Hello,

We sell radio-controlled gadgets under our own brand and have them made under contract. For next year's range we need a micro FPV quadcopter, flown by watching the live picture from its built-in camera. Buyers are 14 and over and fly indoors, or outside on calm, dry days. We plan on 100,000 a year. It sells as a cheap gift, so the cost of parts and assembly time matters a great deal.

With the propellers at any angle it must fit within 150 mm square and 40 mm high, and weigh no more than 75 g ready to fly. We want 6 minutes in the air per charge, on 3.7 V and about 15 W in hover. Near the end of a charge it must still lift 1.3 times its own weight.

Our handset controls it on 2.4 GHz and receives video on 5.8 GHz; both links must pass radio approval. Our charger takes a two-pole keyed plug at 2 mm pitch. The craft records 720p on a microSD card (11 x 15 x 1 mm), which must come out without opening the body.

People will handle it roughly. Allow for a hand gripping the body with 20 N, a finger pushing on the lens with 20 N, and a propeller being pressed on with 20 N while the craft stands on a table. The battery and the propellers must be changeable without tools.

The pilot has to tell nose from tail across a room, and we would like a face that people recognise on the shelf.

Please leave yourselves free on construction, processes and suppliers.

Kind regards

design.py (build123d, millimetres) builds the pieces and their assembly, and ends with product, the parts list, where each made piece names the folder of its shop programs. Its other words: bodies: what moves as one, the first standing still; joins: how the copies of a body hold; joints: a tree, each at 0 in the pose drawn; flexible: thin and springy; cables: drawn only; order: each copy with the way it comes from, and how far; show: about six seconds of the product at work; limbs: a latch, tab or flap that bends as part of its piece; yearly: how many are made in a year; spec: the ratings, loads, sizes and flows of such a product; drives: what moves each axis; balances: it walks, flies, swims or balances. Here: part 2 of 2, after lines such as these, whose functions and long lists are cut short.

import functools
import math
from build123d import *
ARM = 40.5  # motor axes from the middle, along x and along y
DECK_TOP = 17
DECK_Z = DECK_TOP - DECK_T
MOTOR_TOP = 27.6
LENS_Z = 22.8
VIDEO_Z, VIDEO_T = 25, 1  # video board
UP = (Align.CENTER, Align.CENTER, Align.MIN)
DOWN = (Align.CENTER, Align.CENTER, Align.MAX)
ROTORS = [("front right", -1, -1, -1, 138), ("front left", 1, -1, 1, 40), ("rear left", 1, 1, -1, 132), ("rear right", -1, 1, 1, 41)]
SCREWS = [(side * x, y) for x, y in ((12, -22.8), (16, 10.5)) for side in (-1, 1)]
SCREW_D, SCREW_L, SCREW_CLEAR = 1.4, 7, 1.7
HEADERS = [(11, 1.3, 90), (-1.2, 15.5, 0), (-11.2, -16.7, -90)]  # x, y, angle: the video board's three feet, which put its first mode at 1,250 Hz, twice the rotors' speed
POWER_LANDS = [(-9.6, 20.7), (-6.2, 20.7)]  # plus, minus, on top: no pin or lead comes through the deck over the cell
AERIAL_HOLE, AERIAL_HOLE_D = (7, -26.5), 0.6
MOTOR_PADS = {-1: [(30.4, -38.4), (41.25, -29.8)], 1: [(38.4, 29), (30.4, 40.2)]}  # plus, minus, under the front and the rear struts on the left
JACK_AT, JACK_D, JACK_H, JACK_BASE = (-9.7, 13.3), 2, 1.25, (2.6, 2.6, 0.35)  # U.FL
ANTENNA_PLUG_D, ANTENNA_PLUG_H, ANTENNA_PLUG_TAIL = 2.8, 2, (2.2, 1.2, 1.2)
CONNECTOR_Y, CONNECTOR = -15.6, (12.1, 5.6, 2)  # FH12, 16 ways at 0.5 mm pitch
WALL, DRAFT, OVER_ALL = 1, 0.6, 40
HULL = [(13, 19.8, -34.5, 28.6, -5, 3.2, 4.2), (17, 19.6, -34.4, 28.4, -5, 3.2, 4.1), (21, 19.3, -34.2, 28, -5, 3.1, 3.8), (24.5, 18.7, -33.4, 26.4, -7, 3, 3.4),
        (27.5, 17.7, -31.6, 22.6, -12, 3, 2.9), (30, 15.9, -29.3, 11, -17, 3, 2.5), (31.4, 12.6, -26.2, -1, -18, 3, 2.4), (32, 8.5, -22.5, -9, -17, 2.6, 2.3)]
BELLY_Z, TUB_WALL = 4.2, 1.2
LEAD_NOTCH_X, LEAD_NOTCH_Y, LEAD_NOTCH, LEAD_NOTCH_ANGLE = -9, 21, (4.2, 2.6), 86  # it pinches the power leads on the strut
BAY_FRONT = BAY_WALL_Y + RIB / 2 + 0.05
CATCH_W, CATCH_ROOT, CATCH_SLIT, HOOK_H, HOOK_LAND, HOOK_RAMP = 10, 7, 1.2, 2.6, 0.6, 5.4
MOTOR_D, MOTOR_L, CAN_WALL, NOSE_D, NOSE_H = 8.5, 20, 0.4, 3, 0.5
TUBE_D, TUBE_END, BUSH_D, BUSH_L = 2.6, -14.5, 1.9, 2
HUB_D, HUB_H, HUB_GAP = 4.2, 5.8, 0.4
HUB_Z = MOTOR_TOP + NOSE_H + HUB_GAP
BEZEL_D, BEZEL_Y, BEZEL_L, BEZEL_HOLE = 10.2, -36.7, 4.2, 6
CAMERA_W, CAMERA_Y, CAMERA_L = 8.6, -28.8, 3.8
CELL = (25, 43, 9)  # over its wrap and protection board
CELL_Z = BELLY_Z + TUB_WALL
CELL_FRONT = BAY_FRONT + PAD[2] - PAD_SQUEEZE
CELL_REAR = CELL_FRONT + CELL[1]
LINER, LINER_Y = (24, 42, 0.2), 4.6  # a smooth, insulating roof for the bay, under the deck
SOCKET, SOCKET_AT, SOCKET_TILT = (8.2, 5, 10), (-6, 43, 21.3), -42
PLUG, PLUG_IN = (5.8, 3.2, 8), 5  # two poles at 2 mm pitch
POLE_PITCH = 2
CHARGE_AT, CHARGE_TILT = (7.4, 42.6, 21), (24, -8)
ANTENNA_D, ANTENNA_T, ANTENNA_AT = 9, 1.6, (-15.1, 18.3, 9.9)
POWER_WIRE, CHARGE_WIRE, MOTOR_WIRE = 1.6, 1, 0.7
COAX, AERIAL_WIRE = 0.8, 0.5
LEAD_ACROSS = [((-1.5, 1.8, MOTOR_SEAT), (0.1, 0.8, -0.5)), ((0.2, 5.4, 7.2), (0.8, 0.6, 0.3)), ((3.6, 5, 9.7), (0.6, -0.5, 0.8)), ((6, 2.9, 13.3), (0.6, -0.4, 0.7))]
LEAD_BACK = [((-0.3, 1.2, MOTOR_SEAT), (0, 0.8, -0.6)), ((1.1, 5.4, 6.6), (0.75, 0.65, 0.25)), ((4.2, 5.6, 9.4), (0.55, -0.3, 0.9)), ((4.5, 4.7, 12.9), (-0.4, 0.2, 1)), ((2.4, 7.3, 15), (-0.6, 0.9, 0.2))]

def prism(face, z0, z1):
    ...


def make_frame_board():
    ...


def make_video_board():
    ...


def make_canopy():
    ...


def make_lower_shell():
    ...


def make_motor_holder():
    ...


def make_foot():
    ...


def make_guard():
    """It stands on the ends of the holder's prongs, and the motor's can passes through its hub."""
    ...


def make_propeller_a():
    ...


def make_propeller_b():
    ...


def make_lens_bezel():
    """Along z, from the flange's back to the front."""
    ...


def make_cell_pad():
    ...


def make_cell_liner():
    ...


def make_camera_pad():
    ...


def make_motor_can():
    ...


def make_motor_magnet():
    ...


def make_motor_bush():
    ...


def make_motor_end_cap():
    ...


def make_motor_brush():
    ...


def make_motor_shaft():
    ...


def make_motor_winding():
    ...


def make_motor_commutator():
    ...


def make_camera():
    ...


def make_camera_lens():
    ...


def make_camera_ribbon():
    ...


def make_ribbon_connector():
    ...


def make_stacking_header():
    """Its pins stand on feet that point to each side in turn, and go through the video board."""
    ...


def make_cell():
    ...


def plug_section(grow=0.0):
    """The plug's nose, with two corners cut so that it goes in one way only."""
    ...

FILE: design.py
def make_power_socket():
    """Its closed end is at z = 0, and its mouth faces -z."""
    with BuildPart() as socket:
        Box(*SOCKET, align=DOWN)
        fillet(socket.edges().filter_by(lambda e: e.center().Z > 0.1 - SOCKET[2]), 1.7)
        add(prism(plug_section(-0.02), -SOCKET[2], PLUG_IN - SOCKET[2]), mode=Mode.SUBTRACT)
    return socket.part


def make_cell_plug():
    """Its nose is at z = 0."""
    with BuildPart() as plug:
        add(prism(plug_section(), -PLUG[2], 0))
        with Locations((0, 0, -PLUG[2])):
            Box(PLUG[0] + 1.4, PLUG[1] + 0.8, 1.5, align=UP)
        with GridLocations(POLE_PITCH, 0, 2, 1):
            Hole(0.4, 4)
    return plug.part


def make_charge_plug():
    """Its face is at z = 0, over a grip with two lobes."""
    with BuildPart() as plug:
        with BuildSketch(Plane.XY.offset(-0.6)) as grip:
            with Locations((-2.2, 0.3)):
                Circle(3.9)
            with Locations((2.8, -0.3)):
                Circle(3.3)
            fillet(grip.vertices().filter_by(lambda v: abs(v.X) < 3), 2)
        extrude(amount=-1.6)
        fillet(plug.faces().filter_by(Axis.Z).edges(), 0.6)
        add(prism(plug_section(), -PLUG[2], 0))
        with GridLocations(POLE_PITCH, 0, 2, 1):
            Hole(0.5, 4)
    return plug.part


def make_video_antenna():
    with BuildPart() as antenna:
        Cylinder(ANTENNA_D / 2, ANTENNA_T, rotation=(0, 90, 0))
    return antenna.part


def make_antenna_jack():
    with BuildPart() as jack:
        Box(*JACK_BASE, align=UP)
        Cylinder(JACK_D / 2, JACK_H, align=UP)
        chamfer(jack.edges().group_by(Axis.Z)[-1], 0.15)
    return jack.part


def make_antenna_plug():
    """As it sits on its jack, with the crimped tail toward -x."""
    with BuildPart() as plug:
        with Locations((0, 0, ANTENNA_PLUG_H)):
            Cylinder(ANTENNA_PLUG_D / 2, ANTENNA_PLUG_H - JACK_BASE[2] - 0.1, align=DOWN)
            Box(*ANTENNA_PLUG_TAIL, align=(Align.MAX, Align.CENTER, Align.MAX))
        Cylinder(JACK_D / 2 - 0.02, JACK_H, align=UP, mode=Mode.SUBTRACT)
    return plug.part


def make_screw():
    with BuildPart() as screw:
        with BuildSketch(Plane.XZ):
            Polygon((0, -SCREW_L), (0.15, -SCREW_L), (SCREW_D / 2, 1.1 - SCREW_L), (SCREW_D / 2, 0), (1.35, 0), (1.35, 0.7), (0.95, 1.15), (0, 1.15), align=None)
        revolve(axis=Axis.Z)
        with Locations((0, 0, 1.15)):
            with PolarLocations(0, 2, angular_range=180):
                Box(1.5, 0.35, 0.6, align=DOWN, mode=Mode.SUBTRACT)
    return screw.part


# ---- Places
STATIONS = [Location((sx * ARM, sy * ARM, 0), 90 + 90 * sy) for _, sx, sy, _, _ in ROTORS]  # each holder's key faces the middle
MOTORS = [station * Pos(0, 0, MOTOR_TOP) for station in STATIONS]
HUBS = [Location((sx * ARM, sy * ARM, HUB_Z), angle) for _, sx, sy, _, angle in ROTORS]
SOCKET_PLACE = Location(SOCKET_AT, (SOCKET_TILT, 0, 0))
PLUG_PLACE = SOCKET_PLACE * Pos(0, 0, PLUG_IN - SOCKET[2])
CHARGE_PLACE = Location(CHARGE_AT, (*CHARGE_TILT, 0))
JACK_PLACE = Location((*JACK_AT, VIDEO_Z + VIDEO_T))

if __name__ == "__main__":
    holder, foot, propeller_a, propeller_b, screw, header = make_motor_holder(), make_foot(), make_propeller_a(), make_propeller_b(), make_screw(), make_stacking_header()
    can, magnet, bush, end_cap, brush = make_motor_can(), make_motor_magnet(), make_motor_bush(), make_motor_end_cap(), make_motor_brush()
    shaft, winding, commutator = make_motor_shaft(), make_motor_winding(), make_motor_commutator()
    guard = make_guard()
    assembly = Compound(children=[
        Location((0, 0, DECK_Z)) * make_frame_board(),  # Frame board-1
        Location((0, 0, VIDEO_Z)) * make_video_board(),  # Video board-1
        Location((0, 0, 0)) * make_canopy(),  # Canopy-1
        Location((0, 0, 0)) * make_lower_shell(),  # Lower shell-1
        *[station * holder for station in STATIONS],  # Motor holder
        *[station * foot for station in STATIONS],  # Foot
        *[station * guard for station in STATIONS[:2]],  # White guard
        *[station * guard for station in STATIONS[2:]],  # Black guard
        *[motor * can for motor in MOTORS],  # Motor can
        *[motor * magnet for motor in MOTORS],  # Motor magnet
        *[motor * Pos(0, 0, z) * bush for motor in MOTORS for z in (NOSE_H - BUSH_L, TUBE_END)],  # Motor bush
        *[motor * end_cap for motor in MOTORS],  # Motor end cap
        *[motor * Rot(0, 0, turn) * brush for motor in MOTORS for turn in (0, 180)],  # Motor brush
        *[motor * shaft for motor in MOTORS],  # Motor shaft
        *[motor * winding for motor in MOTORS],  # Motor winding
        *[motor * commutator for motor in MOTORS],  # Motor commutator
        HUBS[0] * propeller_a,  # White propeller A-1
        HUBS[1] * propeller_b,  # White propeller B-1
        HUBS[2] * propeller_a,  # Black propeller A-1
        HUBS[3] * propeller_b,  # Black propeller B-1
        Location((0, BEZEL_Y + BEZEL_L, LENS_Z), (90, 0, 0)) * make_lens_bezel(),  # Lens bezel-1
        Location((0, 0, 0)) * make_camera(),  # Camera-1
        Location((0, 0, 0)) * make_camera_lens(),  # Camera lens-1
        Location((0, 0, 0)) * make_camera_ribbon(),  # Camera ribbon-1
        Location((0, CAMERA_Y + CAMERA_L / 2, DECK_TOP)) * make_camera_pad(),  # Camera pad-1
        Location((0, CONNECTOR_Y, VIDEO_Z + VIDEO_T)) * make_ribbon_connector(),  # Ribbon connector-1
        *[Location((x, y, DECK_TOP), angle) * header for x, y, angle in HEADERS],  # Stacking header
        Location((0, CELL_FRONT, CELL_Z)) * make_cell(),  # Cell-1
        Location((0, BAY_FRONT, CELL_Z + CELL[2] / 2), (-90, 0, 0)) * make_cell_pad(),  # Cell pad-1
        Location((0, LINER_Y, DECK_Z - LINER[2])) * make_cell_liner(),  # Cell liner-1
        SOCKET_PLACE * make_power_socket(),  # Power socket-1
        PLUG_PLACE * make_cell_plug(),  # Cell plug-1
        CHARGE_PLACE * make_charge_plug(),  # Charge plug-1
        Location(ANTENNA_AT) * make_video_antenna(),  # Video antenna-1
        JACK_PLACE * make_antenna_jack(),  # Antenna jack-1
        JACK_PLACE * make_antenna_plug(),  # Antenna plug-1
        *[Location((x, y, DECK_Z - WALL), (180, 0, 0)) * screw for x, y in SCREWS],  # Shell screw
    ])


def wire(d, finish, *way):
    return {"d": d, "finish": finish, "through": [["airframe", list(point), list(heading)] for point, heading in way]}


def motor_leads(sx, sy, sense):
    """From the end cap out through the inner window, up round the leg, and along under the board to the pads."""
    leads = []
    for (x, y), finish in zip(MOTOR_PADS[sy], ("red plastic", "blue plastic") if sense < 0 else ("white plastic", "black plastic")):
        way = [((sx * (ARM - u), sy * (ARM - v), z), (-sx * du, -sy * dv, dz)) for (u, v, z), (du, dv, dz) in (LEAD_ACROSS if x < ARM - MOTOR_D else LEAD_BACK)]
        last = way[-1][0]
        leads.append(wire(MOTOR_WIRE, finish, *way, ((sx * x, y, DECK_Z - 0.1), (sx * x - last[0], y - last[1], 0.8))))
    return leads


def on(place, x, y, z):
    return (place * Pos(x, y, z)).position


def power_leads():
    """From their lands flat along the board, under the canopy's notch and up to the socket; and from the cell to its two plugs."""
    (red_x, land_y), (black_x, _) = POWER_LANDS
    side, flat = -SOCKET[0] / 2, DECK_TOP + POWER_WIRE / 2
    red_pinch, black_pinch = ((LEAD_NOTCH_X + s * 0.55 * POWER_WIRE, HULL[1][3] - WALL, flat) for s in (-1, 1))
    leads = [wire(POWER_WIRE, "red silicone", ((red_x, land_y, flat), (0, 1, 0)), (red_pinch, (-0.2, 1, 0)), ((-12.6, 33, 18.6), (-0.38, 1, 0.17)),
                  ((-13.2, 38.2, 19.1), (0.3, 1, -0.03)), (on(SOCKET_PLACE, side, 0.8, -2.8), (1, 0.5, -0.15))),
             wire(POWER_WIRE, "black silicone", ((black_x, land_y, flat), (-0.3, 1, 0)), (black_pinch, (-0.2, 1, 0)), ((-10.7, 33.2, 19.6), (-0.45, 1, 0.45)),
                  ((-11.7, 38, 21), (0.13, 1, 0.07)), (on(SOCKET_PLACE, side, -0.9, -1.4), (0.9, 1, -0.12)))]
    for place, d, sag in ((PLUG_PLACE, POWER_WIRE, []), (CHARGE_PLACE, CHARGE_WIRE, [CHARGE_AT[1]])):
        heading = on(place, 0, 0, 1) - place.position
        for x, finish in ((-POLE_PITCH / 2, "red silicone"), (POLE_PITCH / 2, "black silicone")):
            level_run = [((place.position.X + x, y, CELL_Z + CELL[2] / 2), (0, 1, 0)) for y in (CELL_REAR, *sag)]
            leads.append(wire(d, finish, *level_run, (on(place, x, 0, -PLUG[2]), heading)))
    return leads


def motor_parts(k, *names):
    """The copies of these parts in motor k; it has two bushes and two brushes."""
    return [f"Motor {name}-{n}" for name in names for n in ((2 * k - 1, 2 * k) if name in ("bush", "brush") else (k,))]


def copies(name, count=4):
    return [f"{name}-{k}" for k in range(1, count + 1)]


STATOR, ARMATURE = ("can", "magnet", "bush", "end cap", "brush"), ("shaft", "winding", "commutator")
PROPELLERS = ["White propeller A-1", "White propeller B-1", "Black propeller A-1", "Black propeller B-1"]
GUARDS = [*copies("White guard", 2), *copies("Black guard", 2)]
ABOVE, BELOW = [0, 0, 1], [0, 0, -1]
MOTOR = "coreless motor 8.5 x 20, shaft 1, 3.7 V, 2 A, 46000 rpm"
CAMERA = "camera module 720p, wide-angle lens, 16-way ribbon, 3 V 0.15 W"
BATTERY = "lithium polymer pouch cell 852540, 3.7 V, 0.65 Ah, 25 C, 43 x 25 x 9 with protection board, thermistor and wrap, with leads and plugs"
ANTENNA = "printed disc antenna 5.8 GHz, shorted quarter-wave patch, with coaxial lead and U.FL plug"

product = {
    "name": "Micro FPV quadcopter",
    "yearly": 100000,
    "pieces": {
        # The boards' finish is their solder mask
        "Frame board": {"folder": "frame_board", "material": "FR4", "finish": "#c9c7cb plastic"},
        "Video board": {"folder": "video_board", "material": "FR4", "finish": "black plastic"},
        "Canopy": {"folder": "canopy", "material": "ABS", "finish": "black plastic"},
        "Lower shell": {"folder": "lower_shell", "material": "ABS", "finish": "black plastic"},
        "Motor holder": {"folder": "motor_holder", "material": "PA6", "finish": "black plastic"},
        "Foot": {"folder": "foot", "material": "TPE", "finish": "black rubber"},
        "White propeller A": {"folder": "propeller_a", "material": "PP", "finish": "white plastic"},
        "White propeller B": {"folder": "propeller_b", "material": "PP", "finish": "white plastic"},
        "Black propeller A": {"folder": "propeller_a", "material": "PP", "finish": "black plastic"},
        "Black propeller B": {"folder": "propeller_b", "material": "PP", "finish": "black plastic"},
        "White guard": {"folder": "guard", "material": "PP", "finish": "white plastic"},
        "Black guard": {"folder": "guard", "material": "PP", "finish": "black plastic"},
        "Lens bezel": {"folder": "lens_bezel", "material": "PC", "finish": "clear"},
        "Cell pad": {"folder": "cell_pad", "material": "foam", "finish": "black foam"},
        "Cell liner": {"folder": "cell_liner", "material": "PET", "finish": "black plastic"},
        "Camera pad": {"folder": "camera_pad", "material": "foam", "finish": "black foam"},
        "Motor can": {"bought": MOTOR, "material": "steel, nickel plated", "finish": "nickel", "grams": 1.9},
        "Motor magnet": {"bought": MOTOR, "material": "neodymium magnet", "finish": "nickel", "grams": 2.1},
        "Motor bush": {"bought": MOTOR, "material": "sintered bronze", "finish": "bronze", "grams": 0.03},
        "Motor end cap": {"bought": MOTOR, "material": "PA6", "finish": "white plastic", "grams": 0.1},
        "Motor brush": {"bought": MOTOR, "material": "silver alloy", "finish": "silver"},
        "Motor shaft": {"bought": MOTOR, "material": "hardened stainless steel", "finish": "steel", "grams": 0.15},
        "Motor winding": {"bought": MOTOR, "material": "copper", "finish": "copper", "grams": 0.65},
        "Motor commutator": {"bought": MOTOR, "material": "silver alloy on plastic", "finish": "brass", "grams": 0.07},
        "Camera": {"bought": CAMERA, "material": "plastic", "finish": "black plastic", "grams": 0.9},
        "Camera lens": {"bought": CAMERA, "material": "glass", "finish": "#7d5a82 plastic", "grams": 0.1},
        "Camera ribbon": {"bought": CAMERA, "material": "polyimide", "finish": "#b4701e plastic", "grams": 0.05, "flexible": True},
        "Ribbon connector": {"bought": "FPC connector FH12-16S-0.5SH", "material": "plastic", "finish": "#cfc8b0 plastic", "grams": 0.2},
        "Stacking header": {"bought": "board stacking pin header 1x4, 2 mm pitch, surface-mount, 8 mm between boards, 2 A", "material": "PA6 with brass pins", "finish": "black plastic", "grams": 0.25},
        "Cell": {"bought": BATTERY, "material": "foil pouch, lithium polymer", "finish": "silver foil", "grams": 16.5},
        "Cell plug": {"bought": BATTERY, "material": "PA6", "finish": "white plastic", "grams": 0.2},
        "Charge plug": {"bought": BATTERY, "material": "PA6", "finish": "white plastic", "grams": 0.3},
        "Power socket": {"bought": "two-pole keyed power socket, 2 mm pitch, 10 A, with silicone leads", "material": "PA6", "finish": "white plastic", "grams": 0.4},
        "Video antenna": {"bought": ANTENNA, "material": "FR4", "finish": "#2f8f45 paint", "grams": 0.25},
        "Antenna plug": {"bought": ANTENNA, "material": "phosphor bronze", "finish": "gold", "grams": 0.04},
        "Antenna jack": {"bought": "coaxial jack U.FL-R-SMT-1", "material": "phosphor bronze", "finish": "gold", "grams": 0.02},
        "Shell screw": {"bought": f"TAPPING {SCREW_D}x{SCREW_L}", "finish": "blackened steel"},
    },
    "bodies": {"airframe": ["Frame board-1"], **{f"{rotor[0]} rotor": [PROPELLERS[k], *motor_parts(k + 1, *ARMATURE)] for k, rotor in enumerate(ROTORS)}},
    "joins": [
        *[[holder, "Frame board-1", "snap"] for holder in copies("Motor holder")],
        *[[can, holder, "press"] for can, holder in zip(copies("Motor can"), copies("Motor holder"))],
        *[[foot, holder, "snap"] for foot, holder in zip(copies("Foot"), copies("Motor holder"))],
        *[[guard, holder, "snap"] for guard, holder in zip(GUARDS, copies("Motor holder"))],
        *[[prop, shaft, "press"] for prop, shaft in zip(PROPELLERS, copies("Motor shaft"))],
        *[[header, board, "solder"] for header in copies("Stacking header", len(HEADERS)) for board in ("Frame board-1", "Video board-1")],
        ["Ribbon connector-1", "Video board-1", "solder"],
        ["Antenna jack-1", "Video board-1", "solder"],
        ["Antenna plug-1", "Antenna jack-1", "press"],
        ["Camera lens-1", "Camera-1", "glue"],
        ["Lens bezel-1", "Camera-1", "glue"],
        # Pads and liner are self-adhesive, the camera's pad on both faces
        ["Camera pad-1", "Frame board-1", "glue"],
        ["Camera-1", "Camera pad-1", "glue"],
        ["Cell pad-1", "Lower shell-1", "glue"],
        ["Cell liner-1", "Frame board-1", "glue"],
        ["Video antenna-1", "Lower shell-1", "glue"],
        ["Cell-1", "Lower shell-1", "snap"],
        ["Cell plug-1", "Power socket-1", "press"],  # its contacts hold it, and it pulls out by hand; the pair hangs on its four leads
    ],
    "joints": [{"name": name, "type": "hinge", "on": "airframe", "moves": f"{name} rotor", "at": [sx * ARM, sy * ARM, MOTOR_TOP], "axis": [0, 0, sense]} for name, sx, sy, sense, _ in ROTORS],
    "limbs": [{"name": "cell latch", "of": "Lower shell-1", "box": [[-(CATCH_W + CATCH_SLIT) / 2, CATCH_ROOT + CATCH_SLIT, BELLY_Z - 1], [(CATCH_W + CATCH_SLIT) / 2, CELL_REAR + 2 * HOOK_RAMP, CELL_Z + HOOK_H + 1]],
               "at": [0, CATCH_ROOT + CATCH_SLIT, BELLY_Z + TUB_WALL / 2], "axis": [-1, 0, 0], "range": [0, 8]}],
    # Direct drive at 0.77 mN m per ampere, 0.4 ohm: 1.4 mN m at 2 A and up to 36,000 rpm, and 4 mN m while a rotor starts.
    # A propeller hovers at 23,000 rpm on 0.8 mN m for 17.6 g, and gives 30 g at 30,000 rpm on 1.4 mN m; a full cell drives it to 32,000 rpm.
    "drives": [{"joint": rotor[0], "by": motor_parts(k + 1, "can", "shaft"), "rated": 0.0014, "peak": 0.004, "speed": 36000 * 6} for k, rotor in enumerate(ROTORS)],
    "balances": True,  # it flies
    # Rails
    #   VBAT, 4.2 V at rest and down to 2.9 V in a climb on a spent cell (0.08 ohm in cell, plug and leads): 4.5 A in hover, 9.3 A at full throttle, held to 10 A.
    #     Cell (16 A), its plug and the socket (10 A), red and black leads, planes of the frame board. The plug is the only switch.
    #   3.6 V, 0.42 A, from the frame board's boost converter, which works down to 2 V and passes a full cell through (3.9 V). It feeds all linear regulators.
    #   Frame board 3.0 V, 60 mA: controller, motion sensor, radio, current amplifiers and status lamp.
    #   Video board, 0.36 A at 3.6 V through the rear header: 3.0 V for transmitter, processor, memory, card and camera, 1.2 V for the processor's core.
    #     The three headers have one pin-out: ground, signal up, signal down, 3.6 V.
    # Loads
    #   Each motor, 2.2 A at full throttle and 5.2 A at its peak: VBAT in the straight strut, red or white lead, motor, blue or black lead, bent strut,
    #     its own transistor (60 A, 5 milliohm at 3 V) with a diode across the motor, and a 20 milliohm shunt with an amplifier of gain 20 (0.4 V an ampere),
    #     which the controller reads every millisecond, in steps of 2 mA.
    #   The controller trims the pulses to hold each motor to 5.2 A and the supply to 10 A, so four rotors that start together get 2.4 A each.
    #   A motors (red and blue) turn clockwise, B motors (white and black) anticlockwise. They have no brake or encoder: the motion sensor closes the loop.
    #   Camera: its ribbon to the connector on the video board. Video antenna: coaxial lead and plug. Radio: a quarter-wave wire in the nose.
    #   Stop: pull-downs hold the transistors off in reset. The controller cuts them when the link is lost, and when a blocked rotor has drawn
    #     over 3 A for 0.2 s, which warms its winding by 15 K at most.
    "cables": [
        *[lead for _, sx, sy, sense, _ in ROTORS for lead in motor_leads(sx, sy, sense)],
        *power_leads(),
        wire(COAX, "grey plastic", (on(JACK_PLACE, -ANTENNA_PLUG_TAIL[0], 0, ANTENNA_PLUG_H - ANTENNA_PLUG_TAIL[2] / 2), (-1, 0, 0)), ((-14.3, 13.4, 24.6), (0.15, 0.15, -1)),
             ((-12.4, 15.8, 21.2), (0, 0.9, -0.6)), ((*ANTENNA_AT[:2], DECK_TOP), BELOW), ((*ANTENNA_AT[:2], ANTENNA_AT[2] + ANTENNA_D / 2 - 0.2), BELOW)),
        wire(AERIAL_WIRE, "white plastic", ((*AERIAL_HOLE, DECK_TOP), ABOVE), ((10, -27, 19.8), (1, 0, 0)), ((14.6, -24, 19.8), (0.5, 1, 0)), ((16.8, -15, 19.8), (0.1, 1, 0)),
             ((17, -5, 19.8), (0, 1, 0))),
    ],
    "order": [
        {"put": ["Frame board-1"]},
        # The headers are reflowed with the board's other parts; their pins are soldered into the video board from above
        {"put": copies("Stacking header", len(HEADERS)), "from": ABOVE, "travel": 15},
        {"group": "video", "steps": [{"put": ["Video board-1"]}, {"put": ["Ribbon connector-1", "Antenna jack-1"], "from": ABOVE, "travel": 8}]},
        {"put": ["@video"], "from": ABOVE, "travel": 22},
        {"put": copies("Motor holder"), "from": ABOVE, "travel": 20},
        # Each motor's leads are drawn out through the holder's window before it is pressed home, and are then soldered under the struts
        *[{"put": motor_parts(k, *STATOR, *ARMATURE), "from": ABOVE, "travel": 40} for k in range(1, 5)],
        # Liner and pads go on when all soldering is done
        {"put": ["Cell liner-1"], "from": BELOW, "travel": 18},
        {"put": ["Camera pad-1"], "from": ABOVE, "travel": 15},
        # The ribbon is latched in its connector first, and the camera then pressed down on its pad
        {"put": ["Camera-1", "Camera lens-1", "Camera ribbon-1"], "from": [0, -1, 0], "travel": 25},
        {"put": ["Lens bezel-1"], "from": [0, -1, 0], "travel": 36},
        {"group": "belly", "steps": [{"put": ["Lower shell-1"]}, {"put": ["Cell pad-1"], "from": [0, 1, 0], "travel": 55},
                                     {"put": ["Video antenna-1"], "from": [-1, 0, 0], "travel": 15}]},
        {"put": ["@belly"], "from": BELOW, "travel": 25},
        # The coaxial lead is laid into the deck's notch from the side
        {"put": ["Antenna plug-1"], "from": ABOVE, "travel": 10},
        {"put": ["Canopy-1"], "from": ABOVE, "travel": 45},
        {"put": copies("Shell screw"), "from": BELOW, "travel": 45},
        {"put": copies("Foot"), "from": BELOW, "travel": 8},
        # The guards overhang the canopy, and their spokes lie under the propellers
        {"put": GUARDS, "from": ABOVE, "travel": 45},
        {"put": PROPELLERS, "from": ABOVE, "travel": 50},
        {"put": ["Cell-1", "Cell plug-1", "Charge plug-1"], "from": [0, 1, 0], "travel": 50},
        # The socket's leads are soldered before the canopy goes on; here it is only plugged in
        {"put": ["Power socket-1"], "from": list(on(SOCKET_PLACE, 0, 0, 1) - SOCKET_PLACE.position), "travel": 25},
    ],
    "show": [
        {"light": True, "seconds": 0.6},
        {"move": {rotor[0]: 720 for rotor in ROTORS}, "seconds": 1.6},
        {"move": {name: 2340 + 180 * sy for name, _, sy, _, _ in ROTORS}, "seconds": 1.8, "steady": True},
        {"move": {name: 4320 + 180 * sy + 180 * sense for name, _, sy, sense, _ in ROTORS}, "seconds": 2, "steady": True},
    ],
    # Loads: a hand that grips the body, a finger on the lens, and a propeller pressed on at its hub.
    "spec": {"grams": 69, "volts": 3.7, "watts": 16.5, "run_hours": 0.1, "use": "toy, flying", "rpm": 32000,
             "loads": [{"on": "Canopy-1", "newtons": 20, "way": BELOW, "at": [0, -5, 34]}, {"on": "Lower shell-1", "newtons": 20, "way": ABOVE, "at": [0, 0, BELLY_Z]},
                       {"on": "Lens bezel-1", "newtons": 20, "way": [0, 1, 0], "at": [0, BEZEL_Y, LENS_Z]}, {"on": PROPELLERS[0], "newtons": 20, "way": BELOW, "at": [-ARM, -ARM, HUB_Z + HUB_H]}]},
}
